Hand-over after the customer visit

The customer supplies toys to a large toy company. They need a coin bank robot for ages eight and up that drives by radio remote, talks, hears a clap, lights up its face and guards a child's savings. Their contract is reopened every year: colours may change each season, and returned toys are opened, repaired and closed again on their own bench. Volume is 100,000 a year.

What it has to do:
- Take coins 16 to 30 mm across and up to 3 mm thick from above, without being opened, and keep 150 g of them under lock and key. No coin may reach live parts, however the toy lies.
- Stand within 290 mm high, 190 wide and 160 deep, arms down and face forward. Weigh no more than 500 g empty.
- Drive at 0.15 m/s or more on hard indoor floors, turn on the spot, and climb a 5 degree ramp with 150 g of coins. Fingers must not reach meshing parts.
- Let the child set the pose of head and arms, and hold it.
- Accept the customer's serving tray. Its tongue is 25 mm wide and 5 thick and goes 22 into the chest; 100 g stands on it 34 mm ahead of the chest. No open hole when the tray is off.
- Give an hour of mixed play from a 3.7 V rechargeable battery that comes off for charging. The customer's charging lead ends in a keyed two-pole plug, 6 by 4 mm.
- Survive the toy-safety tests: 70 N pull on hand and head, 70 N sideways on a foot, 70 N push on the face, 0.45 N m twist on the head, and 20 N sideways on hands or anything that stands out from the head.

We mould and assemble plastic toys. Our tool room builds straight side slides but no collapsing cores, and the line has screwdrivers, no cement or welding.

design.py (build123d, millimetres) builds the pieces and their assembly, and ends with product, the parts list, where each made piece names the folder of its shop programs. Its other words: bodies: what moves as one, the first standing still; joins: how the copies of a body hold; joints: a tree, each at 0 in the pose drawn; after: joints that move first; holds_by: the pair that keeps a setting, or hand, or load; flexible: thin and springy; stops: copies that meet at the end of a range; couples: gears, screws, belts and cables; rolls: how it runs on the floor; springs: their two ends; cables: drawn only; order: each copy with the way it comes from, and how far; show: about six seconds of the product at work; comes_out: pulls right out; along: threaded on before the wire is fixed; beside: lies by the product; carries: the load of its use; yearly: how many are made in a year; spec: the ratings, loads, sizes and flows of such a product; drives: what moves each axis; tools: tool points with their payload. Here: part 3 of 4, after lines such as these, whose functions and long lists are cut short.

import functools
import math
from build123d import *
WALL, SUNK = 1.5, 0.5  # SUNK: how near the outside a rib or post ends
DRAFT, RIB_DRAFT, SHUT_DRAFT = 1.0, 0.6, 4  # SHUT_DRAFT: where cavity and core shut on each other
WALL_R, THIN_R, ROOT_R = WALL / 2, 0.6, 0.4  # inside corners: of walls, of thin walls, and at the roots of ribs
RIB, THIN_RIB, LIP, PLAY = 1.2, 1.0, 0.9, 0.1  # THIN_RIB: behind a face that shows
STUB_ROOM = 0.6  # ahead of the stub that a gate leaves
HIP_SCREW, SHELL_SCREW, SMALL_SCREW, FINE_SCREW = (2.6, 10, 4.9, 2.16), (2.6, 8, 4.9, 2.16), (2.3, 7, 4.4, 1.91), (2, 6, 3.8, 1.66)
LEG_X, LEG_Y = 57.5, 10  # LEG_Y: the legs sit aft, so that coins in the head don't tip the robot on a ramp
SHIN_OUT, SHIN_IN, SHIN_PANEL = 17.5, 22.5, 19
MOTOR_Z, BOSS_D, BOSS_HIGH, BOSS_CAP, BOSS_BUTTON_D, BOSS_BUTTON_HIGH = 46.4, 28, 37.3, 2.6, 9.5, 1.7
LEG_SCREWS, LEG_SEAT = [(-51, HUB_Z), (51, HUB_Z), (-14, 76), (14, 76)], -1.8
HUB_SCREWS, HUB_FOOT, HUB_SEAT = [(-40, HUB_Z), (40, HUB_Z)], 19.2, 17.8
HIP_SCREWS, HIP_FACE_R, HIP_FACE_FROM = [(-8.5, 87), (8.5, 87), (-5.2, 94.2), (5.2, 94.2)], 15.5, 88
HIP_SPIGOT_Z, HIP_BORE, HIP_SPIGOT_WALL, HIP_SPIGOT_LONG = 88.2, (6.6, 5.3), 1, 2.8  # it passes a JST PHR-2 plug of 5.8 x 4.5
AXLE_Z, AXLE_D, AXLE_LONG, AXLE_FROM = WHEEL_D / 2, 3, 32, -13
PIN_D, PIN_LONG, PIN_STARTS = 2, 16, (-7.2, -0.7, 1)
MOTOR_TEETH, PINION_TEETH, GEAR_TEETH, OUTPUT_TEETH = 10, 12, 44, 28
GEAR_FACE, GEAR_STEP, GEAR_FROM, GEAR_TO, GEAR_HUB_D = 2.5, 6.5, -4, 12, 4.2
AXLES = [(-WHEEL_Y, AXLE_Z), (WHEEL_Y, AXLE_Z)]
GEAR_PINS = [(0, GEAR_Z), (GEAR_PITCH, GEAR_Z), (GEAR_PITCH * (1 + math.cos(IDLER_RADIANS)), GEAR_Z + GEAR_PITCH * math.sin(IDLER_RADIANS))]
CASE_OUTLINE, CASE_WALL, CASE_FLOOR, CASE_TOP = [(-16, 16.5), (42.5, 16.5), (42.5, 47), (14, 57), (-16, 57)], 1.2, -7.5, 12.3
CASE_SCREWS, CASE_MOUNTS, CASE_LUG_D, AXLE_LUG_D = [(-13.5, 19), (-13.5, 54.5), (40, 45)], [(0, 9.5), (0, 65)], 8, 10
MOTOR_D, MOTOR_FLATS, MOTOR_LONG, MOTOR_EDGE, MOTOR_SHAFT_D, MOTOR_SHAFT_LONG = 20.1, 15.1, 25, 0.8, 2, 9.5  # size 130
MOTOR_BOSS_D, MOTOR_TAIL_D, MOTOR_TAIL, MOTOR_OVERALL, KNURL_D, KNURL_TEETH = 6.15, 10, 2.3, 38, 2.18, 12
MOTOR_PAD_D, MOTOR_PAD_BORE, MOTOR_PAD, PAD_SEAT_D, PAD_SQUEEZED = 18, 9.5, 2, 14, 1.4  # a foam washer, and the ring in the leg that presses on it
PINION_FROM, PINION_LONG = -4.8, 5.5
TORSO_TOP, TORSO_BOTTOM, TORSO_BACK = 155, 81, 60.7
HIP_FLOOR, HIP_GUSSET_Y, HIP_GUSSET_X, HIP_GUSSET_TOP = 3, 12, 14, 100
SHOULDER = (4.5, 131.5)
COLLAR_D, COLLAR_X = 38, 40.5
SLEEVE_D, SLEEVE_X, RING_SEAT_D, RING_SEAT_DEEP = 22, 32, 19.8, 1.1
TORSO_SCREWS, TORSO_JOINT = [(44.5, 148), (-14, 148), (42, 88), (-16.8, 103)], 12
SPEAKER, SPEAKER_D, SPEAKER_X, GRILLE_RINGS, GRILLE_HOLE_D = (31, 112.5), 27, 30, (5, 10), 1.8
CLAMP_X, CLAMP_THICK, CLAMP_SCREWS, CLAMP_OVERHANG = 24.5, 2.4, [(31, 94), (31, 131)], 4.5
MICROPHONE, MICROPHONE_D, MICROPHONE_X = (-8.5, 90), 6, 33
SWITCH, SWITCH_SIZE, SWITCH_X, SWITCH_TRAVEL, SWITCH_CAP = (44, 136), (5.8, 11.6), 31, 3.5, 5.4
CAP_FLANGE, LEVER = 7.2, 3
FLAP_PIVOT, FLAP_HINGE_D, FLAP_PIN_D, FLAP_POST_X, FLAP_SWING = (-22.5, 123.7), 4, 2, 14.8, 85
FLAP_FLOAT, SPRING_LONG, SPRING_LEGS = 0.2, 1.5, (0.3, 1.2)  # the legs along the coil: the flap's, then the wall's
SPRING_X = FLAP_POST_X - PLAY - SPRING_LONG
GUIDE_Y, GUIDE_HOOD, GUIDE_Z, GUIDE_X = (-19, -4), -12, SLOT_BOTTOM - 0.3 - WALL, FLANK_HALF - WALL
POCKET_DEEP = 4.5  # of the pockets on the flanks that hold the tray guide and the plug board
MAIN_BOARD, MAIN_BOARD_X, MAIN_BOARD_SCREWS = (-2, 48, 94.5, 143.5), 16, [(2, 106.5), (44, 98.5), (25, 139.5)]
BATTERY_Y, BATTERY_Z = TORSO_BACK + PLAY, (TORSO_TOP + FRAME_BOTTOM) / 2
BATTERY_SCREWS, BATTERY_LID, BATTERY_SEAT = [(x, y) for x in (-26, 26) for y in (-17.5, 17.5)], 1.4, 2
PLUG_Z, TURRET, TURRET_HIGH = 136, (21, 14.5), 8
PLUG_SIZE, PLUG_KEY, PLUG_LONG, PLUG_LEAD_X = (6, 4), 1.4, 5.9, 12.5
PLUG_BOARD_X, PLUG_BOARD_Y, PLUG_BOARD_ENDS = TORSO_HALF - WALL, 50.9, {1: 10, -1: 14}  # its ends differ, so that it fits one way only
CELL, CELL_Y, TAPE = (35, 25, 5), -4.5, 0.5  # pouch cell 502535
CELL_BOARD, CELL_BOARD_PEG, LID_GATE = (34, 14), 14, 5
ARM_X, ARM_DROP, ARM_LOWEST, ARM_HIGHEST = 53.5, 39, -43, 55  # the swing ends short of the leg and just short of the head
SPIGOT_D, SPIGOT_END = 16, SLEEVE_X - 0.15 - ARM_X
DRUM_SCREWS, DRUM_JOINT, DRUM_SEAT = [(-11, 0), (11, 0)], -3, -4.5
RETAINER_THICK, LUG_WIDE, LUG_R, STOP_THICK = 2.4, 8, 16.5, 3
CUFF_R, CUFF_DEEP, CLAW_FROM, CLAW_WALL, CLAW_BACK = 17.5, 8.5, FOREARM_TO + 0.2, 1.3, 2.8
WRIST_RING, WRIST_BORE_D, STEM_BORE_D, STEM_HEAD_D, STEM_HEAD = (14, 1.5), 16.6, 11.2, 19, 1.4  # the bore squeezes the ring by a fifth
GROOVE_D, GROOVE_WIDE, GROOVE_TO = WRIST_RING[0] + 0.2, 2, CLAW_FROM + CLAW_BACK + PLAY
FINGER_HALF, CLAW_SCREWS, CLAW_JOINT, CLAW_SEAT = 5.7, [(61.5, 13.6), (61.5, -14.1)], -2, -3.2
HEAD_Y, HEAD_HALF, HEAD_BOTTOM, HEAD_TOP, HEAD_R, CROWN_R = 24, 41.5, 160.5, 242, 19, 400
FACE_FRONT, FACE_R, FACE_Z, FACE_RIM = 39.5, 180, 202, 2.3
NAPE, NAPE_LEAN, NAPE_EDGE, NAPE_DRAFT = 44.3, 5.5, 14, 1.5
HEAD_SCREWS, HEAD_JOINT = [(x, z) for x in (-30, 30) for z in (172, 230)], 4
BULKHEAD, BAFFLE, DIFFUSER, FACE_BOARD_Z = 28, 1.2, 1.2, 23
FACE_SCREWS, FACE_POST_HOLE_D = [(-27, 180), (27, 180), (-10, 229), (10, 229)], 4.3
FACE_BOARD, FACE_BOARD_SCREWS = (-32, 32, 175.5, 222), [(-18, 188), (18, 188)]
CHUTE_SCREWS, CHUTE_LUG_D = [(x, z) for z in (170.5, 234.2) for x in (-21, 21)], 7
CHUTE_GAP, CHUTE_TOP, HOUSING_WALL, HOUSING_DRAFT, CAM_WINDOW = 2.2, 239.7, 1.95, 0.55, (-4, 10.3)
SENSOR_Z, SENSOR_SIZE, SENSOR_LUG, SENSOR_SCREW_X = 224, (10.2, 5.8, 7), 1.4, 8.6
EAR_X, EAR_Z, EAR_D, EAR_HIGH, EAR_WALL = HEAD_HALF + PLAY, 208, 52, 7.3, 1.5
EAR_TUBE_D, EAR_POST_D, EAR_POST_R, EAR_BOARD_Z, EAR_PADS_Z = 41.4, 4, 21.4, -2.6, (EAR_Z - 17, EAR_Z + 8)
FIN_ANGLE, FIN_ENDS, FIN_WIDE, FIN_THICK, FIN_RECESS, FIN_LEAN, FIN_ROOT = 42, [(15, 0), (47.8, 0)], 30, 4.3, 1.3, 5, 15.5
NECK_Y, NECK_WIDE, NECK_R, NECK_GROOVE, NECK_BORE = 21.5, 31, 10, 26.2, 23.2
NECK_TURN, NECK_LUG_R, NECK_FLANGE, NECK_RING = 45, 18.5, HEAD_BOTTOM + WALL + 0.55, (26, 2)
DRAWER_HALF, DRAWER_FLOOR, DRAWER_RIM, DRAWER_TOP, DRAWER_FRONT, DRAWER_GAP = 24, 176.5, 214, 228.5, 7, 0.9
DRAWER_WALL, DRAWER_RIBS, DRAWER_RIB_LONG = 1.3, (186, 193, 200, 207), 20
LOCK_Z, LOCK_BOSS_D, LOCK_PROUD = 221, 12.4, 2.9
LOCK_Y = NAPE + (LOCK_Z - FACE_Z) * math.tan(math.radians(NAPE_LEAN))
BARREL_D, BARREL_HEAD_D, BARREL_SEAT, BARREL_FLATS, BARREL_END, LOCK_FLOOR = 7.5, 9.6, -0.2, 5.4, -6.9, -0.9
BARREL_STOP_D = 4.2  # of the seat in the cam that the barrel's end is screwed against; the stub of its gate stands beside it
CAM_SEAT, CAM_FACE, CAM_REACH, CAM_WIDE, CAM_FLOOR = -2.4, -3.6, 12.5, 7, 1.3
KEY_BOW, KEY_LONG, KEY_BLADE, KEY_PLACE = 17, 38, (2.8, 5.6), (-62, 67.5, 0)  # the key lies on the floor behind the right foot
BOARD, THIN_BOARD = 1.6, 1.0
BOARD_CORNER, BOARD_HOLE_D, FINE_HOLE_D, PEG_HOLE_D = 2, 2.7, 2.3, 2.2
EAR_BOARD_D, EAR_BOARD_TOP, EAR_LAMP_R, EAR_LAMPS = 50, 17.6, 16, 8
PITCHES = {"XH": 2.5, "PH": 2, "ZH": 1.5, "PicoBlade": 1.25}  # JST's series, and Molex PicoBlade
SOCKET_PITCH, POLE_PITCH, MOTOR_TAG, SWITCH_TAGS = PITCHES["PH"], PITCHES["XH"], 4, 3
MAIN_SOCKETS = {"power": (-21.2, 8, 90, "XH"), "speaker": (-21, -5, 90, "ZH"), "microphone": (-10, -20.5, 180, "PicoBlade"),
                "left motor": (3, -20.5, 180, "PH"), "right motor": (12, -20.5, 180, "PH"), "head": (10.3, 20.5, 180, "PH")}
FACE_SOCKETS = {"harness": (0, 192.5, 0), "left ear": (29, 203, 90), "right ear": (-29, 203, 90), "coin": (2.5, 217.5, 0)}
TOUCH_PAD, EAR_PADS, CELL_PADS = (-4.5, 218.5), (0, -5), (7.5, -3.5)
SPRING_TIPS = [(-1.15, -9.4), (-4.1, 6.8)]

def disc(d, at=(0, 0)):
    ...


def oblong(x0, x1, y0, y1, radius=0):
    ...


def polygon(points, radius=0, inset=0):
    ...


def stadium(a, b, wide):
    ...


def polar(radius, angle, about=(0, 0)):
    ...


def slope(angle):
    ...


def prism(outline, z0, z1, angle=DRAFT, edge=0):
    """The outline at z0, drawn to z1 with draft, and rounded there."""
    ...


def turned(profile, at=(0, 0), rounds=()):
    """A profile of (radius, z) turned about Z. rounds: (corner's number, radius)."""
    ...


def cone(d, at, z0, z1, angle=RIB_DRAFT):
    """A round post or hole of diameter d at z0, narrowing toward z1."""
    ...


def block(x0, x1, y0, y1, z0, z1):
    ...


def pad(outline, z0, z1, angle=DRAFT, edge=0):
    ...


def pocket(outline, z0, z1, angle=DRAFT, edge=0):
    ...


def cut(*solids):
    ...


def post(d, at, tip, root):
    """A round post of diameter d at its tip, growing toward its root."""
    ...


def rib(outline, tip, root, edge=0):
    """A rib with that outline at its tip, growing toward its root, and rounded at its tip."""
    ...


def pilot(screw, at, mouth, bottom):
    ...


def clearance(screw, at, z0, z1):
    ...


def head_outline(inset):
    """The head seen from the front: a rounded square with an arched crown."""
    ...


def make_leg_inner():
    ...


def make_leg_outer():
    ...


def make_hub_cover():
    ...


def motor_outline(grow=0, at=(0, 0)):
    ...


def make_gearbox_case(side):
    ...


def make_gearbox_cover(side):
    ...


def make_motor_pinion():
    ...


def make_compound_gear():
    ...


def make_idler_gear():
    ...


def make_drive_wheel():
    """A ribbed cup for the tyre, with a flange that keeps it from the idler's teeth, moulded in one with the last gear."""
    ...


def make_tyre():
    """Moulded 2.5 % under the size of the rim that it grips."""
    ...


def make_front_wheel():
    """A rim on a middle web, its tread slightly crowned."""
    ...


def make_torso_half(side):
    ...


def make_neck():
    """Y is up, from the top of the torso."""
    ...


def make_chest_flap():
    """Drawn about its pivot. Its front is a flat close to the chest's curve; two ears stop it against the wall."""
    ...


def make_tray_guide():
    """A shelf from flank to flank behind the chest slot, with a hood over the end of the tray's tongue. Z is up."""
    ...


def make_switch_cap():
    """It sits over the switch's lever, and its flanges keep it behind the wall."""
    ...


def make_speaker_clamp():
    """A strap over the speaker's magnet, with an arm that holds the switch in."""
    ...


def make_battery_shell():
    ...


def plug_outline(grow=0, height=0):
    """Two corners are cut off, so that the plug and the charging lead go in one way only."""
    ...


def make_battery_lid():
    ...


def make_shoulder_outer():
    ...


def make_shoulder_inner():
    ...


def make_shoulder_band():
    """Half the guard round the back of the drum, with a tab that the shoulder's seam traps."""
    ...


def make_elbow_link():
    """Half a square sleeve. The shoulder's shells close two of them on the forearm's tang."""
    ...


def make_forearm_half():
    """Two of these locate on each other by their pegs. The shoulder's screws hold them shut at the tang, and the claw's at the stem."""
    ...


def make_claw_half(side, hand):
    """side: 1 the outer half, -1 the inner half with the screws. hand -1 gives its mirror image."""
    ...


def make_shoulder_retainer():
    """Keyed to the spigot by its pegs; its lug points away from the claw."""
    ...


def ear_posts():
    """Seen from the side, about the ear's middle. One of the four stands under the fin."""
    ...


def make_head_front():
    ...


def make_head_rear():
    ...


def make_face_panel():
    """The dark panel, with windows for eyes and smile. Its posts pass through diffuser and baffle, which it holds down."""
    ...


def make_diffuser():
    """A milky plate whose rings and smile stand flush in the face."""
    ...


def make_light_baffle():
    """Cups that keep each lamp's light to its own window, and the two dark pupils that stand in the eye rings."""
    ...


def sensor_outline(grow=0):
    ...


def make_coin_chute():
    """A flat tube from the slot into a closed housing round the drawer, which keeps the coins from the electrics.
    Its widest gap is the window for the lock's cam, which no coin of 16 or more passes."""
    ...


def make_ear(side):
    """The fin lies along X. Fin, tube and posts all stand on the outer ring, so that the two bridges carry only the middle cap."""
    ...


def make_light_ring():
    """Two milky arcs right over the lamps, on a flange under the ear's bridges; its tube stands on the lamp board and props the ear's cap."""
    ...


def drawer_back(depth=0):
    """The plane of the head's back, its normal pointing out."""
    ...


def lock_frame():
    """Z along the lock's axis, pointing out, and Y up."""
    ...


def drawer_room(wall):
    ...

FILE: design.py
def coin_room():
    """The drawer's inside, rounded along its floor and up its back."""
    room = drawer_room(DRAWER_WALL)
    floor, back = room.faces().sort_by(Axis.Z)[0], room.faces().sort_by(Axis.Y)[-1]
    return room.fillet(THIN_R, [*floor.edges(), *back.edges().sort_by(Axis.Z)[1:-1]])


def lock_holes():
    return [h.moved(lock_frame()) for h in (post(BARREL_HEAD_D + 0.5, (0, 0), LOCK_FLOOR, LOCK_PROUD + 1),
                                            cone(BARREL_D + 0.2, (0, 0), CAM_SEAT - 0.5, 0, 0))]


def make_drawer():
    with BuildPart() as drawer:
        add(drawer_room(0))
        cut(coin_room())
        # The back rises above the box and closes the head
        back = prism(oblong(-DRAWER_HALF, DRAWER_HALF, NAPE - 5, NAPE + 8), DRAWER_RIM, DRAWER_TOP, RIB_DRAFT)
        add(back.split(drawer_back(), Keep.BOTTOM).split(drawer_back(DRAWER_WALL), Keep.TOP))
        for z in DRAWER_RIBS:
            grip = stadium((1.5 - DRAWER_RIB_LONG / 2, 0), (DRAWER_RIB_LONG / 2 - 1.5, 0), 3.2)
            add(prism(grip, -0.5, 1, 12, 0.6).moved(drawer_back().location * Pos(0, z - FACE_Z)))
        add([s.moved(lock_frame()) for s in (prism(disc(LOCK_BOSS_D), -1, LOCK_PROUD, 2, 0.5),
                                             prism(stadium((0, -4), (0, -8.5), 4.4), -1.6, LOCK_PROUD - 1.2, 2, 0.5))])
        # The cam's seat and its two stops
        pad(oblong(-5.5, 5.5, LOCK_Y + CAM_SEAT, LOCK_Y - 0.8), LOCK_Z - 10, LOCK_Z + 6, RIB_DRAFT)
        for x, thick, top in ((2.1, 2 * RIB, LOCK_Z - 6.2), (8.4, RIB, LOCK_Z - CAM_WIDE / 2 - 0.02)):
            add(rib(oblong(x, x + thick, LOCK_Y + CAM_FACE - 1.6, LOCK_Y), top, DRAWER_FLOOR + 1).split(drawer_back(1), Keep.BOTTOM))
        cut(*lock_holes())
    return drawer.part


def barrel_flats(grow):
    with BuildSketch() as sketch:
        Circle(BARREL_D / 2 + grow)
        Rectangle(BARREL_FLATS + 2 * grow, 2 * BARREL_D, mode=Mode.INTERSECT)
    return sketch.face()


def make_lock_barrel():
    """The key's blade turns it by a plain slot; the lock has no wards."""
    with BuildPart() as barrel:
        pad(disc(BARREL_HEAD_D), BARREL_SEAT, LOCK_PROUD, edge=0.3)
        add(cone(BARREL_D, (0, 0), BARREL_SEAT, CAM_SEAT - 0.5, 0))
        pad(barrel_flats(0), CAM_SEAT - 0.5, BARREL_END, RIB_DRAFT)
        pocket(oblong(-KEY_BLADE[0] / 2 - 0.15, KEY_BLADE[0] / 2 + 0.15, -KEY_BLADE[1] / 2 - 0.15, KEY_BLADE[1] / 2 + 0.15), LOCK_PROUD,
               BARREL_SEAT + 0.5)
        cut(pilot(FINE_SCREW, (0, 0), BARREL_END, -1.8))
    return barrel.part


def make_lock_cam():
    """Its blade rises behind the head's catch; its tail and blade each meet a stop."""
    floor = BARREL_END - STUB_ROOM
    with BuildPart() as cam:
        add(cone(10.4, (0, 0), CAM_FACE, floor - CAM_FLOOR, RIB_DRAFT))
        add(cone(10.4, (0, 0), CAM_FACE, CAM_SEAT, 0))
        pad(oblong(-CAM_WIDE / 2, CAM_WIDE / 2, 0, CAM_REACH, 1.5), CAM_FACE, CAM_FACE - 1.8, 0)
        pad(oblong(-2, 2, -9.5, 0, 0.5), CAM_FACE, CAM_FACE - 1.8, 0)
        pocket(barrel_flats(0.08), CAM_SEAT - 0.5, floor, RIB_DRAFT)
        add(cone(BARREL_STOP_D, (0, 0), floor, BARREL_END, 5))
        cut(cone(BARREL_D + 0.2, (0, 0), CAM_SEAT, CAM_SEAT - 0.6, 0), clearance(FINE_SCREW, (0, 0), floor - 2, BARREL_END))
    return cam.part


def make_key():
    """A flat blade on a bow with an eye and a round ribbed pad."""
    thick, wide = KEY_BLADE
    with BuildPart() as key:
        with BuildSketch():
            RectangleRounded(KEY_BOW + 2, KEY_BOW, 4)
            add(oblong(0, KEY_LONG - KEY_BOW / 2 - 5, -wide / 2, wide / 2, 0.6))
            with Locations((-KEY_BOW / 2 - 2, 0)):
                Circle(3.2)
                Circle(1.3, mode=Mode.SUBTRACT)
        extrude(amount=thick)
        with BuildSketch(Plane.XY.offset(thick)):
            with GridLocations(2.4, 0, 5, 1):
                Rectangle(1.2, KEY_BOW)
            Circle(KEY_BOW / 2 - 2, mode=Mode.INTERSECT)
        extrude(amount=0.5)
    return key.part


# Circuit boards, bare, each about its own middle

def main_board_holes():
    y0, y1, z0, z1 = MAIN_BOARD
    return [((y0 + y1) / 2 - y, z - (z0 + z1) / 2) for y, z in MAIN_BOARD_SCREWS]


def face_board_point(at):
    return at[0], at[1] - (FACE_BOARD[2] + FACE_BOARD[3]) / 2


def bare_board(outline, holes, d, thick):
    with BuildPart() as board:
        with BuildSketch():
            add(outline)
            with Locations(*holes):
                Circle(d / 2, mode=Mode.SUBTRACT)
        extrude(amount=thick)
    return board.part


def centred(wide, high):
    return oblong(-wide / 2, wide / 2, -high / 2, high / 2, BOARD_CORNER)


def make_main_board():
    return bare_board(centred(MAIN_BOARD[1] - MAIN_BOARD[0], MAIN_BOARD[3] - MAIN_BOARD[2]), main_board_holes(), BOARD_HOLE_D, BOARD)


def make_face_board():
    return bare_board(centred(FACE_BOARD[1] - FACE_BOARD[0], FACE_BOARD[3] - FACE_BOARD[2]), map(face_board_point, FACE_BOARD_SCREWS), BOARD_HOLE_D,
                      BOARD)


def make_ear_board():
    """Flat on top, where the head's wall curves in."""
    return bare_board(disc(EAR_BOARD_D) & oblong(-EAR_BOARD_D, EAR_BOARD_D, -EAR_BOARD_D, EAR_BOARD_TOP), ear_posts(), FINE_HOLE_D, THIN_BOARD)


def make_plug_board():
    """X runs toward the robot's right."""
    x, (narrow, wide) = PLUG_BOARD_X - 0.2, [PLUG_BOARD_ENDS[side] / 2 for side in (1, -1)]
    step = POCKET_DEEP + 1.5 - x
    with BuildPart() as board:
        pad(polygon([(-x, -narrow), (step, -narrow), (step + 4, -wide), (x, -wide), (x, wide), (step + 4, wide), (step, narrow), (-x, narrow)], 1.5),
            0, BOARD, 0)
    return board.part

def make_cell_board():
    return bare_board(centred(*CELL_BOARD), [(-CELL_BOARD_PEG, 0), (CELL_BOARD_PEG, 0)], PEG_HOLE_D, THIN_BOARD)


# Bought parts

@functools.cache
def make_screw(size):
    d, long, head, high = size
    with BuildPart() as screw:
        add(turned([(0, -long), (0.1 * d, -long), (d / 2, 0.8 * d - long), (d / 2, 0), (head / 2, 0), (head / 2, 0.58 * high), (0.63 * d, high),
                    (0, high)]))
        with BuildSketch(Plane.XY.offset(high)):
            Rectangle(d, 0.25 * d)
            Rectangle(0.25 * d, d)
        extrude(amount=-0.55 * high, mode=Mode.SUBTRACT)
    return screw.part


def make_pin(d, long):
    with BuildPart() as pin:
        Cylinder(d / 2, long, align=(Align.CENTER, Align.CENTER, Align.MIN))
        chamfer(pin.edges().filter_by(GeomType.CIRCLE), d / 10)
    return pin.part


def make_o_ring(inside, cord):
    with BuildPart() as ring:
        Torus((inside + cord) / 2, cord / 2)
    return ring.part


def make_motor():
    """Size 130: the drawn can with its bearing bosses and two solder tags. The front face is at Z = 0."""
    with BuildPart() as motor:
        pad(motor_outline(), -MOTOR_LONG, 0, 0, MOTOR_EDGE)
        add([cone(MOTOR_BOSS_D, (0, 0), 0, 1.7, 0), cone(MOTOR_TAIL_D, (0, 0), -MOTOR_LONG, -MOTOR_LONG - MOTOR_TAIL, 0)])
        add([block(k * MOTOR_TAG - 0.8, k * MOTOR_TAG + 0.8, MOTOR_FLATS / 2, MOTOR_FLATS / 2 + 2.8, -23.2, -22.8) for k in (-1, 1)])
        cut(cone(MOTOR_SHAFT_D + 0.06, (0, 0), -MOTOR_OVERALL, 2, 0))
    return motor.part


def make_motor_shaft():
    """Its straight knurl bites into the pinion, and its tail stands out of the rear bearing."""
    tail = MOTOR_SHAFT_LONG - MOTOR_OVERALL
    with BuildPart() as shaft:
        add(turned([(0, tail), (MOTOR_SHAFT_D / 2, tail), (MOTOR_SHAFT_D / 2, MOTOR_SHAFT_LONG - 0.2),
                    (MOTOR_SHAFT_D / 2 - 0.2, MOTOR_SHAFT_LONG), (0, MOTOR_SHAFT_LONG)]))
        with BuildSketch(Plane.XY.offset(MOTOR_SHAFT_LONG - 6)):
            Polygon(*[polar(KNURL_D / 2 - 0.18 * (k % 2), 180 * k / KNURL_TEETH) for k in range(2 * KNURL_TEETH)], align=None)
        extrude(amount=4.5)
    return shaft.part


def make_motor_pad():
    """It grips the rear bearing, and presses the motor into its socket."""
    with BuildPart() as foam:
        with BuildSketch():
            Circle(MOTOR_PAD_D / 2)
            Circle(MOTOR_PAD_BORE / 2, mode=Mode.SUBTRACT)
        extrude(amount=-MOTOR_PAD)
    return foam.part


def make_speaker():
    """Its rim is at Z = 0 and its magnet below."""
    rim, deep = SPEAKER_D / 2, CLAMP_X - SPEAKER_X
    with BuildPart() as speaker:
        add(turned([(0, -0.8), (5, -1.2), (rim - 1.5, -0.5), (rim - 1.5, 0), (rim, 0), (rim, -2.6), (7, -2.6), (7, deep), (0, deep)]))
    return speaker.part


def make_microphone():
    with BuildPart() as microphone:
        pad(disc(MICROPHONE_D), -3, 0, 0, 0.4)
    return microphone.part


def make_switch():
    """Its face is at Z = 0, with three solder tags behind."""
    (wide, long), deep = SWITCH_SIZE, CLAMP_X - SWITCH_X
    with BuildPart() as switch:
        pad(oblong(-wide / 2, wide / 2, -long / 2, long / 2), 0, deep, 0)
        add([block(-0.5, 0.5, y - 0.25, y + 0.25, deep, deep - 4) for y in (-SWITCH_TAGS, 0, SWITCH_TAGS)])
        cut(block(-LEVER / 2 - 0.05, LEVER / 2 + 0.05, -(LEVER + SWITCH_TRAVEL) / 2, (LEVER + SWITCH_TRAVEL) / 2, -2, 0))
    return switch.part


def make_switch_lever():
    with BuildPart() as lever:
        pad(oblong(-LEVER / 2, LEVER / 2, -LEVER / 2, LEVER / 2), -2, LEVER, 0)
    return lever.part


def make_battery_plug():
    """Two poles in a keyed body. Its pins in the board are left out."""
    with BuildPart() as plug:
        pad(plug_outline(), 0, PLUG_LONG, 0, 0.3)
    return plug.part


def make_battery_socket():
    with BuildPart() as socket:
        pad(oblong(-3.9, 3.9, -2.9, 2.9), 0, -TURRET_HIGH, 0)
        pocket(plug_outline(PLAY / 2), -3.7, -TURRET_HIGH, 0)
    return socket.part


def make_cell():
    with BuildPart() as cell:
        Box(*CELL, align=(Align.CENTER, Align.CENTER, Align.MIN))
        fillet(cell.edges().filter_by(Axis.Y), 1.5)
    return cell.part


def make_foam_tape():
    with BuildPart() as tape:
        Box(CELL[0] - 5, CELL[1] - 5, TAPE, align=(Align.CENTER, Align.CENTER, Align.MIN))
    return tape.part


def make_coin_sensor():
    """An infrared lamp and a phototransistor side by side, on a back with a lug. Its face is at Z = 0, and it touches no coin."""
    wide, high, deep = SENSOR_SIZE
    with BuildPart() as sensor:
        pad(sensor_outline(), 0, deep, 0)
        pad(oblong(-wide / 2, SENSOR_SCREW_X + high / 2, -high / 2, high / 2), deep, deep + SENSOR_LUG, 0)
        cut(clearance(FINE_SCREW, (SENSOR_SCREW_X, 0), deep, deep + SENSOR_LUG), *[cone(3, (k * 1.75, 0), 0, 0.5, 0) for k in (-1, 1)])
    return sensor.part


def make_touch_foil():
    """Stuck under the crown, ahead of the coin slot."""
    with BuildPart() as foil:
        pad(head_outline(WALL), 0, BULKHEAD, RIB_DRAFT)
        pocket(head_outline(WALL + 0.1), 0, BULKHEAD, RIB_DRAFT)
        add(block(-16, 16, HEAD_TOP - 5, HEAD_TOP, 8, 26), mode=Mode.INTERSECT)
    return foil.part


def make_flap_spring():
    """Five coils on the flap's pin; one leg lies on the flap's ear and one on the chest wall."""
    with BuildPart() as spring:
        add(turned([(1.25, 0), (1.5, 0), (1.5, SPRING_LONG), (1.25, SPRING_LONG)]))
        for tip, hand, z in zip(SPRING_TIPS, (1, -1), SPRING_LEGS):
            root = polar(1.375, math.degrees(math.atan2(tip[1], tip[0]) + hand * math.acos(1.375 / math.hypot(*tip))))
            way = Vector(*tip) - Vector(*root)
            add(Solid.make_cylinder(0.12, way.length, Plane((*root, z), z_dir=way)))
    return spring.part


# Places. Side 1 is the robot's left, toward +x; each list of copies has the left one first.

SIDES = (1, -1)
FLIP = Rot(180, 0, 0)
HALVES = (FLIP, Rot())  # the inner one, then the outer one


def sideways(side, x=0.0, y=0.0, z=0.0):
    """Z points out to that side and Y up."""
    return Plane((side * x, y, z), x_dir=(0, side, 0), z_dir=(side, 0, 0)).location


def leg(side, at=(0, 0), z=0.0, turn=0.0):
    """A place in a leg, given by its distance aft and its height."""
    return sideways(side, LEG_X + z, at[0] + LEG_Y, at[1]) * Rot(0, 0, side * turn)


def torso(side, at=(0, 0), z=0.0):
    return sideways(side, z, *at)


ARM_WAY = (0, -math.cos(math.radians(ARM_DROP)), -math.sin(math.radians(ARM_DROP)))


def arm(side, at=(0, 0), z=0.0):
    return Plane((side * ARM_X, *SHOULDER), x_dir=ARM_WAY, z_dir=(side, 0, 0)).location * Pos(*at, z)


def claw_screw(side, at):
    return arm(side, (at[0], -side * at[1]), CLAW_SEAT) * FLIP


def head(at=(0, 0), z=0.0):
    return Plane((0, HEAD_Y, 0), x_dir=(1, 0, 0), z_dir=(0, -1, 0)).location * Pos(*at, z)


def ear(side):
    """X along the fin on the left; the right ear's fin lies along -X."""
    return sideways(side, EAR_X, HEAD_Y, EAR_Z) * Rot(0, 0, side * FIN_ANGLE)


def ear_board(side):
    return sideways(side, EAR_X + EAR_BOARD_Z - THIN_BOARD, HEAD_Y, EAR_Z)


def battery(at=(0, 0), z=0.0):
    return Plane((0, BATTERY_Y, BATTERY_Z), x_dir=(-1, 0, 0), z_dir=(0, 1, 0)).location * Pos(*at, z)


def lock(z=0.0):
    return Pos(0, HEAD_Y, 0) * lock_frame() * Pos(0, 0, z)


def meshing(turn, teeth, at, other_teeth, other_at):
    """The angle at which the other gear's teeth stand in this one's gaps."""
    line = math.degrees(math.atan2(other_at[1] - at[1], other_at[0] - at[0]))
    return line + 180 + (180 - (turn - line) * teeth) / other_teeth


MAIN_BOARD_PLACE = sideways(-1, -MAIN_BOARD_X, (MAIN_BOARD[0] + MAIN_BOARD[1]) / 2, (MAIN_BOARD[2] + MAIN_BOARD[3]) / 2)
PLUG_AT = (0, PLUG_Z - BATTERY_Z)
LEVER_AT = (SWITCH[0], SWITCH[1] - SWITCH_TRAVEL / 2)
SENSOR_BACK = CHUTE_GAP + PLAY + SENSOR_SIZE[2] + SENSOR_LUG
IDLER_TURN = meshing(0, OUTPUT_TEETH, AXLES[1], GEAR_TEETH, GEAR_PINS[2])
SECOND_TURN = meshing(IDLER_TURN, GEAR_TEETH, GEAR_PINS[2], PINION_TEETH, GEAR_PINS[1])
FIRST_TURN = meshing(SECOND_TURN, GEAR_TEETH, GEAR_PINS[1], PINION_TEETH, GEAR_PINS[0])
MOTOR_TURN = meshing(FIRST_TURN, GEAR_TEETH, GEAR_PINS[0], MOTOR_TEETH, (0, MOTOR_Z))

if __name__ == "__main__":
    leg_inner, leg_outer, hub_cover = make_leg_inner(), make_leg_outer(), make_hub_cover()
    motor, motor_shaft, motor_pad, motor_pinion = make_motor(), make_motor_shaft(), make_motor_pad(), make_motor_pinion()
    compound_gear, idler_gear, gear_pin = make_compound_gear(), make_idler_gear(), make_pin(PIN_D, PIN_LONG)
    drive_wheel, tyre, front_wheel, axle = make_drive_wheel(), make_tyre(), make_front_wheel(), make_pin(AXLE_D, AXLE_LONG)
    shoulder_inner, shoulder_outer, shoulder_band = make_shoulder_inner(), make_shoulder_outer(), make_shoulder_band()
    elbow_link, forearm_half, retainer = make_elbow_link(), make_forearm_half(), make_shoulder_retainer()
    shoulder_ring, wrist_ring = make_o_ring(SPIGOT_D, 1.5), make_o_ring(*WRIST_RING)
    light_ring, lamp_board = make_light_ring(), make_ear_board()
    hip_screw, shell_screw, small_screw, fine_screw = map(make_screw, (HIP_SCREW, SHELL_SCREW, SMALL_SCREW, FINE_SCREW))
    assembly = Compound(children=[
        torso(1) * make_torso_half(1),  # Torso left-1
        torso(-1) * make_torso_half(-1),  # Torso right-1
        *[torso(-1, at, 1.8 - TORSO_JOINT) * shell_screw for at in TORSO_SCREWS],  # Torso screw
        torso(1, (NECK_Y, TORSO_TOP)) * make_neck(),  # Neck-1
        Pos(0, NECK_Y, NECK_FLANGE + WALL + NECK_RING[1] / 2) * make_o_ring(*NECK_RING),  # Neck ring-1
        torso(1, FLAP_PIVOT) * make_chest_flap(),  # Chest flap-1
        torso(1, FLAP_PIVOT, SPRING_X) * make_flap_spring(),  # Flap spring-1
        torso(1, SPEAKER, SPEAKER_X) * make_speaker(),  # Speaker-1
        torso(1, MICROPHONE, MICROPHONE_X) * make_microphone(),  # Microphone-1
        torso(1, SWITCH, SWITCH_X) * make_switch(),  # Power switch-1
        torso(1, LEVER_AT, SWITCH_X) * make_switch_lever(),  # Switch lever-1
        torso(1, LEVER_AT, SWITCH_X + PLAY) * make_switch_cap(),  # Switch cap-1
        torso(1, z=CLAMP_X) * make_speaker_clamp(),  # Speaker clamp-1
        *[torso(1, at, CLAMP_X - CLAMP_THICK) * FLIP * small_screw for at in CLAMP_SCREWS],  # Clamp screw
        MAIN_BOARD_PLACE * make_main_board(),  # Main board-1
        *[torso(1, at, MAIN_BOARD_X - BOARD) * FLIP * small_screw for at in MAIN_BOARD_SCREWS],  # Main board screw
        Pos(0, 0, GUIDE_Z) * make_tray_guide(),  # Tray guide-1
        battery(PLUG_AT, PLUG_BOARD_Y - BATTERY_Y) * make_plug_board(),  # Plug board-1
        battery(PLUG_AT, PLUG_BOARD_Y + BOARD - BATTERY_Y) * make_battery_plug(),  # Battery plug-1
        battery() * make_battery_shell(),  # Battery shell-1
        battery() * make_battery_lid(),  # Battery lid-1
        *[battery(at, BATTERY_SEAT) * FLIP * fine_screw for at in BATTERY_SCREWS],  # Battery screw
        battery((0, CELL_Y), BATTERY_LID) * make_foam_tape(),  # Foam tape-1
        battery((0, CELL_Y), BATTERY_LID + TAPE) * make_cell(),  # Cell-1
        battery(PLUG_AT, BATTERY_LID) * make_cell_board(),  # Protection board-1
        battery(PLUG_AT, BATTERY_LID) * make_battery_socket(),  # Battery socket-1
        *[leg(s) * leg_inner for s in SIDES],  # Leg inner
        *[leg(s) * leg_outer for s in SIDES],  # Leg outer
        *[leg(s, at, LEG_SEAT) * FLIP * shell_screw for s in SIDES for at in LEG_SCREWS],  # Leg screw
        *[leg(s, at, -SHIN_IN - HIP_FLOOR) * FLIP * hip_screw for s in SIDES for at in HIP_SCREWS],  # Hip screw
        *[leg(s) * hub_cover for s in SIDES],  # Hub cover
        *[leg(s, at, HUB_SEAT) * FLIP * small_screw for s in SIDES for at in HUB_SCREWS],  # Hub screw
        leg(1) * make_gearbox_case(1),  # Gearbox case left-1
        leg(-1) * make_gearbox_case(-1),  # Gearbox case right-1
        leg(1) * make_gearbox_cover(1),  # Gearbox cover left-1
        leg(-1) * make_gearbox_cover(-1),  # Gearbox cover right-1
        *[leg(s, at, CASE_TOP + CASE_WALL) * small_screw for s in SIDES for at in CASE_SCREWS],  # Gearbox screw
        *[leg(s, at, CASE_FLOOR + CASE_WALL) * small_screw for s in SIDES for at in CASE_MOUNTS],  # Mounting screw
        *[leg(s, (0, MOTOR_Z), CASE_FLOOR) * motor for s in SIDES],  # Motor
        *[leg(s, (0, MOTOR_Z), CASE_FLOOR) * motor_shaft for s in SIDES],  # Motor shaft
        *[leg(s, (0, MOTOR_Z), CASE_FLOOR - MOTOR_LONG) * motor_pad for s in SIDES],  # Motor pad
        *[leg(s, (0, MOTOR_Z), PINION_FROM, MOTOR_TURN) * motor_pinion for s in SIDES],  # Motor pinion
        *[leg(s, at, start) * gear_pin for s in SIDES for at, start in zip(GEAR_PINS, PIN_STARTS)],  # Gear pin
        *[leg(s, GEAR_PINS[k], GEAR_FROM + k * GEAR_STEP, turn) * compound_gear for s in SIDES for k, turn in enumerate((FIRST_TURN, SECOND_TURN))],  # Compound gear
        *[leg(s, GEAR_PINS[2], GEAR_FROM + 2 * GEAR_STEP, IDLER_TURN) * idler_gear for s in SIDES],  # Idler gear
        *[leg(s, at, AXLE_FROM) * axle for s in SIDES for at in AXLES],  # Axle
        *[leg(s, AXLES[1]) * drive_wheel for s in SIDES],  # Drive wheel
        *[leg(s, AXLES[1]) * tyre for s in SIDES],  # Tyre
        *[leg(s, AXLES[0]) * front_wheel for s in SIDES],  # Front wheel
        *[arm(s) * shoulder_inner for s in SIDES],  # Shoulder inner
        *[arm(s) * shoulder_outer for s in SIDES],  # Shoulder outer
        *[arm(s, at, DRUM_SEAT) * FLIP * small_screw for s in SIDES for at in DRUM_SCREWS],  # Shoulder screw
        *[arm(s) * turn * shoulder_band for s in SIDES for turn in HALVES],  # Shoulder band
        *[arm(s, z=SPIGOT_END + (RING_SEAT_DEEP + 0.15) / 2) * shoulder_ring for s in SIDES],  # Shoulder ring
        *[arm(s, z=SPIGOT_END) * retainer for s in SIDES],  # Shoulder retainer
        *[arm(s, z=SPIGOT_END - RETAINER_THICK) * FLIP * shell_screw for s in SIDES],  # Retainer screw
        *[arm(s) * turn * elbow_link for s in SIDES for turn in HALVES],  # Elbow link
        *[arm(s) * turn * forearm_half for s in SIDES for turn in HALVES],  # Forearm half
        *[arm(s, (GROOVE_TO - GROOVE_WIDE / 2, 0)) * Rot(0, 90, 0) * wrist_ring for s in SIDES],  # Wrist ring
        arm(1) * make_claw_half(1, -1),  # Claw outer left-1
        arm(1) * FLIP * make_claw_half(-1, 1),  # Claw inner left-1
        arm(-1) * make_claw_half(1, 1),  # Claw outer right-1
        arm(-1) * FLIP * make_claw_half(-1, -1),  # Claw inner right-1
        *[claw_screw(s, at) * fine_screw for s in SIDES for at in CLAW_SCREWS],  # Claw screw
        head() * make_head_front(),  # Head front-1
        head() * make_head_rear(),  # Head rear-1
        *[head(at, HEAD_JOINT - 1.8) * FLIP * shell_screw for at in HEAD_SCREWS],  # Head screw
        head() * make_face_panel(),  # Face panel-1
        head() * make_diffuser(),  # Diffuser-1
        head() * make_light_baffle(),  # Light baffle-1
        *[head(at, BULKHEAD) * FLIP * fine_screw for at in FACE_SCREWS],  # Face screw
        head((0, (FACE_BOARD[2] + FACE_BOARD[3]) / 2), FACE_BOARD_Z - BOARD) * make_face_board(),  # Face board-1
        *[head(at, FACE_BOARD_Z - BOARD) * FLIP * small_screw for at in FACE_BOARD_SCREWS],  # Face board screw
        head() * make_touch_foil(),  # Touch foil-1
        head() * make_coin_chute(),  # Coin chute-1
        *[head(at, CHUTE_GAP) * FLIP * small_screw for at in CHUTE_SCREWS],  # Chute screw
        head((0, SENSOR_Z), CHUTE_GAP + PLAY) * make_coin_sensor(),  # Coin switch-1
        head((SENSOR_SCREW_X, SENSOR_Z), SENSOR_BACK) * fine_screw,  # Coin switch screw-1
        ear(1) * make_ear(1),  # Ear left-1
        ear(-1) * make_ear(-1),  # Ear right-1
        *[ear(s) * light_ring for s in SIDES],  # Light ring
        *[ear_board(s) * lamp_board for s in SIDES],  # Ear board
        *[ear_board(s) * Pos(*at) * FLIP * fine_screw for s in SIDES for at in ear_posts()],  # Ear screw
        Pos(0, HEAD_Y, 0) * make_drawer(),  # Drawer-1
        lock() * make_lock_barrel(),  # Lock barrel-1
        lock((BARREL_SEAT + LOCK_FLOOR) / 2) * make_o_ring(BARREL_D, 1),  # Lock ring-1
        lock() * make_lock_cam(),  # Lock cam-1
        lock(BARREL_END - STUB_ROOM - CAM_FLOOR) * FLIP * fine_screw,  # Lock screw-1
        Location(KEY_PLACE) * make_key(),  # Key-1
    ])


# The product

WHITE, BLACK, NATURAL = "#f2f0f3 plastic", "#17181b plastic", "#ebe8dc plastic"
POM = "acetal (POM)"
X, Y, Z = (1, 0, 0), (0, 1, 0), (0, 0, 1)
NAMES = {1: "left", -1: "right"}


def made(names, material, finish):
    return {name: {"folder": name.lower().replace(" ", "_"), "material": material, "finish": finish} for name in names}


def screws(names, size):
    return {name + " screw": {"bought": f"TAPPING {size[0]}x{size[1]}"} for name in names}


def of(side, name, each=1):
    """The copies of a piece on one side."""
    first = 1 if side > 0 else each + 1
    return [f"{name}-{first + k}" for k in range(each)]


def one(side, name):
    return of(side, name)[0]


def every(name, count):
    return [f"{name}-{k + 1}" for k in range(count)]


def way(direction, sign):
    return [sign * v for v in direction]


def point(place):
    return list(place.position)


def put(copies, direction=None, travel=40):
    return {"put": [copies] if isinstance(copies, str) else copies, **({"from": direction, "travel": travel} if direction else {})}


def below_shoulder(side):
    """The copies of an arm that reach out from its shoulder."""
    name = NAMES[side]
    return ([*of(side, "Elbow link", 2), *of(side, "Forearm half", 2), one(side, "Wrist ring")],
            [f"Claw outer {name}-1", f"Claw inner {name}-1", *of(side, "Claw screw", 2)])


def side_bodies(side):
    name, (forearm, claw) = NAMES[side], below_shoulder(side)
    return {f"{name} wheel": [one(side, "Drive wheel"), one(side, "Tyre")],
            f"{name} idler": of(side, "Idler gear"),
            f"{name} second gear": of(side, "Compound gear", 2)[1:],
            f"{name} first gear": of(side, "Compound gear", 2)[:1],
            f"{name} rotor": [one(side, "Motor shaft"), one(side, "Motor pinion")],
            f"{name} front wheel": of(side, "Front wheel"),
            f"{name} arm": [*[one(side, n) for n in ("Shoulder inner", "Shoulder outer", "Shoulder ring", "Shoulder retainer", "Retainer screw")],
                            *of(side, "Shoulder screw", 2), *of(side, "Shoulder band", 2), *forearm],
            f"{name} claw": claw}


def side_joints(side):
    name = NAMES[side]
    shafts = {"wheel": (AXLES[1], 1.5), "idler": (GEAR_PINS[2], 10), "second gear": (GEAR_PINS[1], 7), "first gear": (GEAR_PINS[0], 1),
              "rotor": ((0, MOTOR_Z), -15), "front wheel": (AXLES[0], 1.5)}
    return [*[{"name": f"{name} {shaft}", "type": "hinge", "on": "frame", "moves": f"{name} {shaft}", "at": point(leg(side, *at)), "axis": X}
              for shaft, at in shafts.items()],
            {"name": f"{name} shoulder", "type": "hinge", "on": "frame", "moves": f"{name} arm",
             "at": point(torso(side, SHOULDER, (COLLAR_X + SLEEVE_X) / 2)), "axis": way(X, -1),
             "range": [ARM_LOWEST + ARM_DROP, ARM_HIGHEST + ARM_DROP], "holds_by": [one(side, "Shoulder ring"), f"Torso {name}-1"]},
            {"name": f"{name} wrist", "type": "hinge", "on": f"{name} arm", "moves": f"{name} claw",
             "at": point(arm(side, (CLAW_FROM + CLAW_BACK / 2, 0))), "axis": ARM_WAY,
             "after": {f"{name} shoulder": ARM_DROP}, "holds_by": [one(side, "Wrist ring"), f"Claw outer {name}-1"]}]


def side_couples(side):
    name, (first, second) = NAMES[side], of(side, "Compound gear", 2)
    train = [("wheel", one(side, "Drive wheel"), OUTPUT_TEETH, None), ("idler", one(side, "Idler gear"), GEAR_TEETH, GEAR_TEETH),
             ("second gear", second, GEAR_TEETH, PINION_TEETH),
             ("first gear", first, GEAR_TEETH, PINION_TEETH), ("rotor", one(side, "Motor pinion"), None, MOTOR_TEETH)]
    return [{"follows": f"{name} {b[0]}", "drive": f"{name} {a[0]}", "ratio": -a[2] / b[3], "between": [b[1], a[1]]}
            for a, b in zip(train, train[1:])]


def leg_steps(side):
    """The axle goes in ahead of the gearbox, which it places. The motor's plug is passed out through the hip."""
    name, out, inward = NAMES[side], way(X, side), way(X, -side)
    first, second = of(side, "Compound gear", 2)
    return [
        {"group": f"{name} gearbox", "steps": [put(f"Gearbox case {name}-1"), put([one(side, "Motor"), one(side, "Motor shaft")], inward),
                                               put(one(side, "Motor pinion"), out), put(one(side, "Motor pad"), inward),
                                               put(of(side, "Gear pin", 3), out)]},
        {"group": f"{name} wheel", "steps": [put(one(side, "Drive wheel")), put(one(side, "Tyre"), inward)]},
        {"group": f"{name} outer shell", "steps": [put(one(side, "Leg outer")), put(one(side, "Hub cover"), out),
                                                   put(of(side, "Hub screw", 2), inward)]},
        {"group": f"{name} leg", "steps": [
            put(one(side, "Leg inner")), put(of(side, "Axle", 2), out), put(f"@{name} gearbox", out, 60), put(of(side, "Mounting screw", 2), out),
            put(f"@{name} wheel", out), put(one(side, "Front wheel"), out), put(first, out), put(second, out), put(one(side, "Idler gear"), out),
            put(f"Gearbox cover {name}-1", out), put(of(side, "Gearbox screw", 3), out), put(f"@{name} outer shell", out),
            put(of(side, "Leg screw", 4), inward, 50)]}]


def arm_steps(side):
    """The whole arm is built off the robot, and four screws open it again."""
    name, out, inward = NAMES[side], way(X, side), way(X, -side)
    forearm, link, band = (of(side, piece, 2) for piece in ("Forearm half", "Elbow link", "Shoulder band"))
    return [
        {"group": f"{name} forearm", "steps": [
            put(forearm[0]), put(forearm[1], out), put(one(side, "Wrist ring"), ARM_WAY, 10), put(f"Claw outer {name}-1", out),
            put(f"Claw inner {name}-1", inward), put(of(side, "Claw screw", 2), inward)]},
        {"group": f"{name} arm", "steps": [
            put(one(side, "Shoulder inner")), put(link[0], out), put(f"@{name} forearm", out), put(link[1], out), put(band[0], out), put(band[1], out),
            put(one(side, "Shoulder outer"), out), put(of(side, "Shoulder screw", 2), inward)]}]


def torso_steps(side):
    """A torso half with its leg and its arm."""
    name, out, inward = NAMES[side], way(X, side), way(X, -side)
    return [*leg_steps(side), *arm_steps(side), {"group": f"{name} side", "steps": [
        put(f"Torso {name}-1"), put(f"@{name} leg", out, 60), put(of(side, "Hip screw", 4), inward, 50), put(f"@{name} arm", out, 60),
        put(one(side, "Shoulder ring"), inward, 50), put(one(side, "Shoulder retainer"), inward, 50), put(one(side, "Retainer screw"), inward, 50)]}]


def ear_steps(side):
    inward = way(X, -side)
    return {"group": f"{NAMES[side]} ear",
            "steps": [put(f"Ear {NAMES[side]}-1"), put(one(side, "Light ring"), inward), put(one(side, "Ear board"), inward),
                      put(of(side, "Ear screw", 4), inward)]}


FRONT, RIGHT = way(Y, -1), way(X, -1)
ORDER = [
    *torso_steps(1), *torso_steps(-1), ear_steps(1), ear_steps(-1),
    {"group": "chute", "steps": [put("Coin chute-1"), put("Coin switch-1", FRONT), put("Coin switch screw-1", FRONT)]},
    {"group": "drawer", "steps": [put("Drawer-1"), put("Lock ring-1", Y), put("Lock barrel-1", Y),
                                  {"put": ["Lock cam-1"], "path": [[0, -15, 0], [0, 0, 4], [0, -50, 0]]}, put("Lock screw-1", FRONT, 60)]},
    {"group": "plug", "steps": [put("Plug board-1"), put("Battery plug-1", Y)]},
    {"group": "neck", "steps": [put("Neck-1"), put("Neck ring-1", Z, 10)]},
    {"group": "head", "steps": [
        put("Head front-1"), put("Light baffle-1", FRONT), put("Diffuser-1", FRONT), put("Face panel-1", FRONT), put(every("Face screw", 4), Y),
        put("Face board-1", Y), put(every("Face board screw", 2), Y), {"put": ["Touch foil-1"], "path": [[0, 0, -2], [0, 40, 0]]},
        put("@left ear", Y, 60), put("@right ear", Y, 60), put("@neck", Y), put("@chute", Y, 60), put(every("Chute screw", 4), Y, 60),
        put("@drawer", Y, 70), put("Head rear-1", Y, 60), put(every("Head screw", 4), Y, 60)]},
    {"group": "battery", "steps": [
        put("Battery lid-1"), put("Battery socket-1", Y), put("Protection board-1", Y), put("Foam tape-1", Y), put("Cell-1", Y),
        put("Battery shell-1", Y), put(every("Battery screw", 4), FRONT)]},
    {"group": "flap", "steps": [put("Chest flap-1"), put("Flap spring-1", X, 10)]},
    put("@left side"), put("Speaker-1", RIGHT, 60), put("Microphone-1", RIGHT, 60), put("Switch cap-1", RIGHT, 60),
    put(["Power switch-1", "Switch lever-1"], RIGHT, 60), put("Speaker clamp-1", RIGHT, 60),
    put(every("Clamp screw", 2), RIGHT, 60), put("Main board-1", RIGHT), put(every("Main board screw", 3), RIGHT), put("@plug", RIGHT, 70),
    put("Tray guide-1", RIGHT, 70), put("@flap", RIGHT), put("@head", RIGHT, 90), put("@right side", RIGHT, 60),
    put(every("Torso screw", 4), RIGHT, 90),  # the right arm is swung up level for the one under the chest slot
    put("@battery", Y), put("Key-1", Y, 60)]

# Supply rails
#   VBAT, 3.3 to 4.2 V: cell, protection board, keyed socket and plug, plug board, power switch, main board.
#     The switch lies in the plus lead, by its middle and upper tags: up is on, and down cuts everything, the drives too.
#     A 5.1 V zener takes what the motors make when the toy is pushed.
#     In play: logic and sensors 0.035 A, face 0.08, ears 0.08, speech 0.025, motors 0.4 for a third of the time: 0.35 A, 68 minutes.
#     Driving and talking without a pause: 0.65 A, 37 minutes.
#     At most, on a full cell: motors 0.94 A, speaker 0.5, lamps 0.33, logic 0.035: 1.8 A, under the 2 A of switch, sockets and fuse.
#   3.0 V, 30 mA: the regulator on the main board, for controller, flash memory, radio and microphone.
#   2.5 V, 1 mA: a regulator behind an RC filter on the face board, for the touch chip alone.
# Loads and inputs
#   Each motor (4.1 ohm, 0.2 A running): one bridge of a DRV8833, by two AWG 26 leads through the hip spigot. No brakes or encoders.
#     The driver chops at 0.47 A, so a held motor takes 0.9 W and warms by about 30 K; it has dead time and a thermal cut-out.
#     The controller ramps each start and stop over half a second, so that the robot doesn't rock.
#     The right lead has a loop of 85 mm, so that it is plugged in while the torso's halves lie apart.
#   Speaker: a PAM8302A bridge amplifier, by two leads. Microphone: a transistor stage ahead of the controller's converter, by two leads.
#   Face board: eight leads through the neck (VBAT, ground, ears, blue, green, red, touch, coin); transistors on it switch the lamps.
#   Each ear board: two leads from the face board. Coin switch: three leads to the face board. Touch foil: one lead to the touch chip.
# The harness lies on the neck's axis and twists with the head.
# At a socket the leads end in a keyed plug of its series, which is left out; they are drawn to the pins

def leads(colours, d, *corners):
    """Wires side by side. Each corner is a point of the middle line and the step from wire to wire; corners are bent at 3.3 diameters."""
    wires = []
    for k, colour in enumerate(colours):
        line = [Vector(at) + Vector(step) * (k - (len(colours) - 1) / 2) for at, step in corners]
        through = [(line[0], (line[1] - line[0]).normalized())]
        for before, at, after in zip(line, line[1:], line[2:]):
            come, go = (at - before).normalized(), (after - at).normalized()
            reach = 3.3 * d * slope(come.get_angle(go) / 2)
            through += [(at - come * reach, come), (at + go * reach, go)]
        through.append((line[-1], (line[-1] - line[-2]).normalized()))
        wires.append({"d": d, "finish": f"{colour} plastic",
                      "through": [["head" if at.Z > NECK_FLANGE else "frame", [round(v, 2) for v in at], [round(v, 3) for v in heading]]
                                  for at, heading in through]})
    return wires


def main_socket(name, x=MAIN_BOARD_X - BOARD):
    """A point over that socket of the main board, and the step from pin to pin."""
    u, v, angle, series = MAIN_SOCKETS[name]
    _, y, z = point(MAIN_BOARD_PLACE * Pos(u, v))
    return (x, y, z), (0, *polar(PITCHES[series], 180 - angle))


def face_socket(name, y=HEAD_Y - FACE_BOARD_Z + BOARD):
    x, z, angle = FACE_SOCKETS[name]
    across, up = polar(SOCKET_PITCH, angle)
    return (x, y, z), (across, 0, up)

def motor_leads(side):
    name, rise, hip = f"{NAMES[side]} motor", LEG_X - 16.5, HIP_SPIGOT_Z
    tag, close = MOTOR_Z + MOTOR_FLATS / 2 + 2.3, way(Y, 1.3)
    apart, (_, socket_y, _) = way(Y, 2 * MOTOR_TAG), main_socket(name)[0]
    in_leg = [((side * (LEG_X + CASE_FLOOR - 22.8), LEG_Y, tag), apart), ((side * rise, LEG_Y, tag), apart), ((side * rise, LEG_Y, 70), apart),
              ((side * rise, LEG_Y, 80), close), ((side * rise, LEG_Y, hip), close)]
    if side > 0:
        in_torso = [((18, LEG_Y, hip), close), ((1, socket_y, hip), way(Y, SOCKET_PITCH)), main_socket(name, 1)]
    else:
        in_torso = [((-22, LEG_Y, hip), close), ((-22, 6, 138), close), ((-10, socket_y, 138), close), main_socket(name, -10)]
    return leads(["red", "black"], 1.1, *in_leg, *in_torso, main_socket(name))


def ear_leads(side):
    name, step = f"{NAMES[side]} ear", way(Z, SOCKET_PITCH)
    pad_at = point(ear_board(side) * Pos(*EAR_PADS))
    return leads(["red", "black"], 0.8, (pad_at, step), ((face_socket(name)[0][0], *pad_at[1:]), step), face_socket(name))


NONE, SWITCH_TAG_X = (0, 0, 0), CLAMP_X - 3.2
(_, POWER_Y, POWER_Z), _ = main_socket("power")
PLUS_Z, MINUS_Z = POWER_Z - POLE_PITCH / 2, POWER_Z + POLE_PITCH / 2
CELL_TOP, CELL_MIDDLE_Y = BATTERY_Z + CELL_Y + CELL[1] / 2, BATTERY_Y + BATTERY_LID + TAPE + CELL[2] - 0.7
CABLES = [
    *leads(["red", "black"], 0.9, *[((0, y, z), way(X, 2 * CELL_PADS[0])) for y, z in
                                    ((CELL_MIDDLE_Y, CELL_TOP), (CELL_MIDDLE_Y, PLUG_Z + CELL_PADS[1]),
                                     (BATTERY_Y + BATTERY_LID + THIN_BOARD, PLUG_Z + CELL_PADS[1]))]),
    *leads(["red"], 1.2, *[(at, NONE) for at in ((PLUG_LEAD_X, PLUG_BOARD_Y, PLUG_Z), (PLUG_LEAD_X, 34, PLUG_Z), (PLUG_LEAD_X, 34, 147),
                                                 (SWITCH_TAG_X, 34, 147), (SWITCH_TAG_X, 34, SWITCH[1]), (SWITCH_TAG_X, SWITCH[0] - 0.5, SWITCH[1]))]),
    *leads(["red"], 1.2, *[(at, NONE) for at in ((SWITCH_TAG_X, SWITCH[0] + 0.5, SWITCH[1] + SWITCH_TAGS),
                                                 (SWITCH_TAG_X, 49.5, SWITCH[1] + SWITCH_TAGS), (SWITCH_TAG_X, 49.5, 122.5),
                                                 (2, 53, 122.5), (2, POWER_Y, PLUS_Z), (MAIN_BOARD_X - BOARD, POWER_Y, PLUS_Z))]),
    *leads(["black"], 1.2, *[(at, NONE) for at in ((-PLUG_LEAD_X, PLUG_BOARD_Y, PLUG_Z), (-PLUG_LEAD_X, 32, PLUG_Z), (-PLUG_LEAD_X, 32, PLUS_Z),
                                                   (-4, POWER_Y, MINUS_Z), (MAIN_BOARD_X - BOARD, POWER_Y, MINUS_Z))]),
    *motor_leads(1), *motor_leads(-1),
    *leads(["blue", "white"], 0.9, ((SPEAKER_X - 2.6, SPEAKER[0] + 10.5, SPEAKER[1]), way(Z, 4)), ((20, SPEAKER[0] + 10.5, SPEAKER[1]), way(Z, 3)),
           ((20, 52, 114), way(Z, 2)), ((2, 52, 114), way(Z, 2)),
           main_socket("speaker", 2), main_socket("speaker")),
    *leads(["yellow", "black"], 0.8, ((MICROPHONE_X - 3, *MICROPHONE), way(Y, 2)), ((17, *MICROPHONE), (2, 2, 0)),
           ((17, 33, MICROPHONE[1]), (2, 2, 0)), ((2, 33, MICROPHONE[1]), way(Y, 2)),
           main_socket("microphone", 2), main_socket("microphone")),
    *leads(["red", "black", "orange", "blue", "green", "brown", "yellow", "white"], 0.8, main_socket("head"), main_socket("head", 0),
           ((0, 17, 147), (0, 1, 0)), ((0, NECK_Y, 157), (0.7, 0.7, 0)), ((0, NECK_Y, 170), (1, 0, 0)), ((0, 12, 170), (1, 0, 0)),
           face_socket("harness", 12), face_socket("harness")),
    *ear_leads(1), *ear_leads(-1),
    *leads(["orange", "black", "white"], 0.8, *[((x, y, z), X) for x, y, z in ((-2, HEAD_Y - SENSOR_BACK, SENSOR_Z), (-2, 4.5, SENSOR_Z), (-2, 4.5, 236),
                                                                            (2.5, 11, 236))], face_socket("coin", 11), face_socket("coin")),
    *leads(["white"], 0.8, *[(at, NONE)
                             for at in ((TOUCH_PAD[0], 10, HEAD_TOP - WALL - 0.35), (TOUCH_PAD[0], 10, TOUCH_PAD[1]),
                                        (TOUCH_PAD[0], HEAD_Y - FACE_BOARD_Z + BOARD, TOUCH_PAD[1]))]),
]

MOTOR_NAME, SWITCH_NAME = "130 brushed DC motor 3-4.5 V 1.5 W, 9000 rpm without load, with knurled shaft and 100 nF capacitor", "slide switch SPDT 30 V 2 A"
RATIO = GEAR_TEETH / MOTOR_TEETH * GEAR_TEETH / PINION_TEETH * OUTPUT_TEETH / PINION_TEETH
MOTOR_RPM, MOTOR_RATED, MOTOR_STALL, GEAR_EFFICIENCY = 9000, 0.0008, 0.0035, 0.65  # torques in N m
STALL_AMPS, LIMIT_AMPS = 0.9, 0.47
DRAWER_PULL = DRAWER_FRONT + NAPE + 3
HEAD_COPIES = [*[f"{name}-1" for name in ("Head front", "Head rear", "Face panel", "Diffuser", "Light baffle", "Face board", "Touch foil",
                                          "Coin chute", "Coin switch", "Coin switch screw", "Ear left", "Ear right")],
               *[copy for name in ("Face board screw", "Light ring", "Ear board") for copy in every(name, 2)],
               *[copy for name in ("Head screw", "Face screw", "Chute screw") for copy in every(name, 4)], *every("Ear screw", 8)]

product = {
    "name": "Coin bank toy robot",
    "yearly": 100000,
    # The remote, the charging lead and the serving tray come in the same box, and are left out
    "pieces": {
        **made(["Torso left", "Torso right", "Neck", "Chest flap", "Switch cap", "Speaker clamp", "Battery shell", "Battery lid", "Hub cover",
                "Shoulder inner", "Shoulder outer", "Forearm half", "Head front", "Head rear", "Coin chute", "Drawer", "Tray guide"], "ABS", WHITE),
        **made(["Leg inner", "Leg outer", "Shoulder band", "Elbow link", "Claw outer left", "Claw inner left", "Claw outer right", "Claw inner right",
                "Face panel", "Light baffle", "Ear left", "Ear right"], "ABS", BLACK),
        **made(["Gearbox case left", "Gearbox case right", "Gearbox cover left", "Gearbox cover right"], "ABS", NATURAL),
        **made(["Motor pinion", "Compound gear", "Idler gear", "Drive wheel", "Shoulder retainer", "Lock cam"], POM, NATURAL),
        **made(["Lock barrel", "Key"], POM, WHITE), **made(["Front wheel"], POM, BLACK), **made(["Tyre"], "TPE", "black rubber"),
        **made(["Diffuser"], "PS", "#4fd6d0 plastic"), **made(["Light ring"], "PS", "#7fe0a0 plastic"),
        **made(["Main board", "Face board", "Ear board", "Protection board", "Plug board"], "FR4", "green plastic"),
        **screws(["Hip"], HIP_SCREW), **screws(["Torso", "Leg", "Retainer", "Head"], SHELL_SCREW),
        **screws(["Clamp", "Main board", "Hub", "Gearbox", "Mounting", "Shoulder", "Face board", "Chute"], SMALL_SCREW),
        **screws(["Battery", "Claw", "Coin switch", "Lock", "Face", "Ear"], FINE_SCREW),
        "Gear pin": {"bought": f"ISO2338 {PIN_D}x{PIN_LONG}"},
        "Axle": {"bought": f"ISO2338 {AXLE_D}x{AXLE_LONG}"},
        # The rings are greased: a shoulder then turns at about 0.15 N m, and its arm's weight asks under 0.01
        "Shoulder ring": {"bought": f"ORING {SPIGOT_D}x1.5"},
        "Neck ring": {"bought": f"ORING {NECK_RING[0]}x{NECK_RING[1]}"},
        "Wrist ring": {"bought": f"ORING {WRIST_RING[0]}x{WRIST_RING[1]}"},
        "Lock ring": {"bought": f"ORING {BARREL_D}x1"},
        "Motor": {"bought": MOTOR_NAME, "material": "steel", "finish": "zinc steel", "grams": 16.2},
        "Motor shaft": {"bought": MOTOR_NAME, "material": "steel", "finish": "steel", "grams": 0.8},
        "Motor pad": {"bought": f"foam washer {MOTOR_PAD_D} x {MOTOR_PAD_BORE} x {MOTOR_PAD}", "material": "foam", "finish": "black rubber", "grams": 0.1},
        "Speaker": {"bought": "speaker 27 mm 8 ohm 1 W", "material": "steel", "finish": "black plastic", "grams": 5},
        "Microphone": {"bought": "electret microphone 4.5 mm 2 V in a 6 mm rubber sleeve", "material": "rubber", "finish": "black rubber",
                       "grams": 0.3},
        "Power switch": {"bought": SWITCH_NAME, "material": "steel", "finish": "zinc steel", "grams": 1},
        "Switch lever": {"bought": SWITCH_NAME, "material": "PA6", "finish": "black plastic", "grams": 0.1},
        "Coin switch": {"bought": "reflective infrared sensor 10 x 6 x 7 with fixing lug, lamp 1.2 V 20 mA, phototransistor 30 V, range 0.2 to 5 mm",
                        "material": "PC", "finish": "black plastic", "grams": 0.5},
        "Touch foil": {"bought": "self-adhesive copper foil pad 32 x 18", "material": "copper", "finish": "copper", "grams": 0.3, "flexible": True},
        "Flap spring": {"bought": "torsion spring 0.25 x 3, 5 coils, 30 degrees of preload", "material": "spring steel", "finish": "steel",
                        "grams": 0.03, "flexible": True},
        "Battery plug": {"bought": "keyed 2-pole board plug 2.5 mm 3 A", "material": "PA6", "finish": "white plastic", "grams": 0.3},
        "Battery socket": {"bought": "keyed 2-pole board socket 2.5 mm 3 A", "material": "PA6", "finish": "white plastic", "grams": 0.4},
        "Cell": {"bought": "rechargeable lithium-ion pouch cell 502535 3.7 V 400 mAh 10C", "material": "aluminium", "finish": "aluminium",
                 "grams": 9},
        "Foam tape": {"bought": "double-sided foam tape 30 x 20 x 0.5", "material": "foam", "finish": "white plastic", "grams": 0.1},
    },
    "bodies": {"frame": ["Torso left-1"], "head": HEAD_COPIES, **side_bodies(1), **side_bodies(-1), "drawer": ["Drawer-1"],
               "lock": ["Lock barrel-1", "Lock ring-1", "Lock cam-1", "Lock screw-1"], "flap": ["Chest flap-1"],
               "slider": ["Switch lever-1", "Switch cap-1"]},
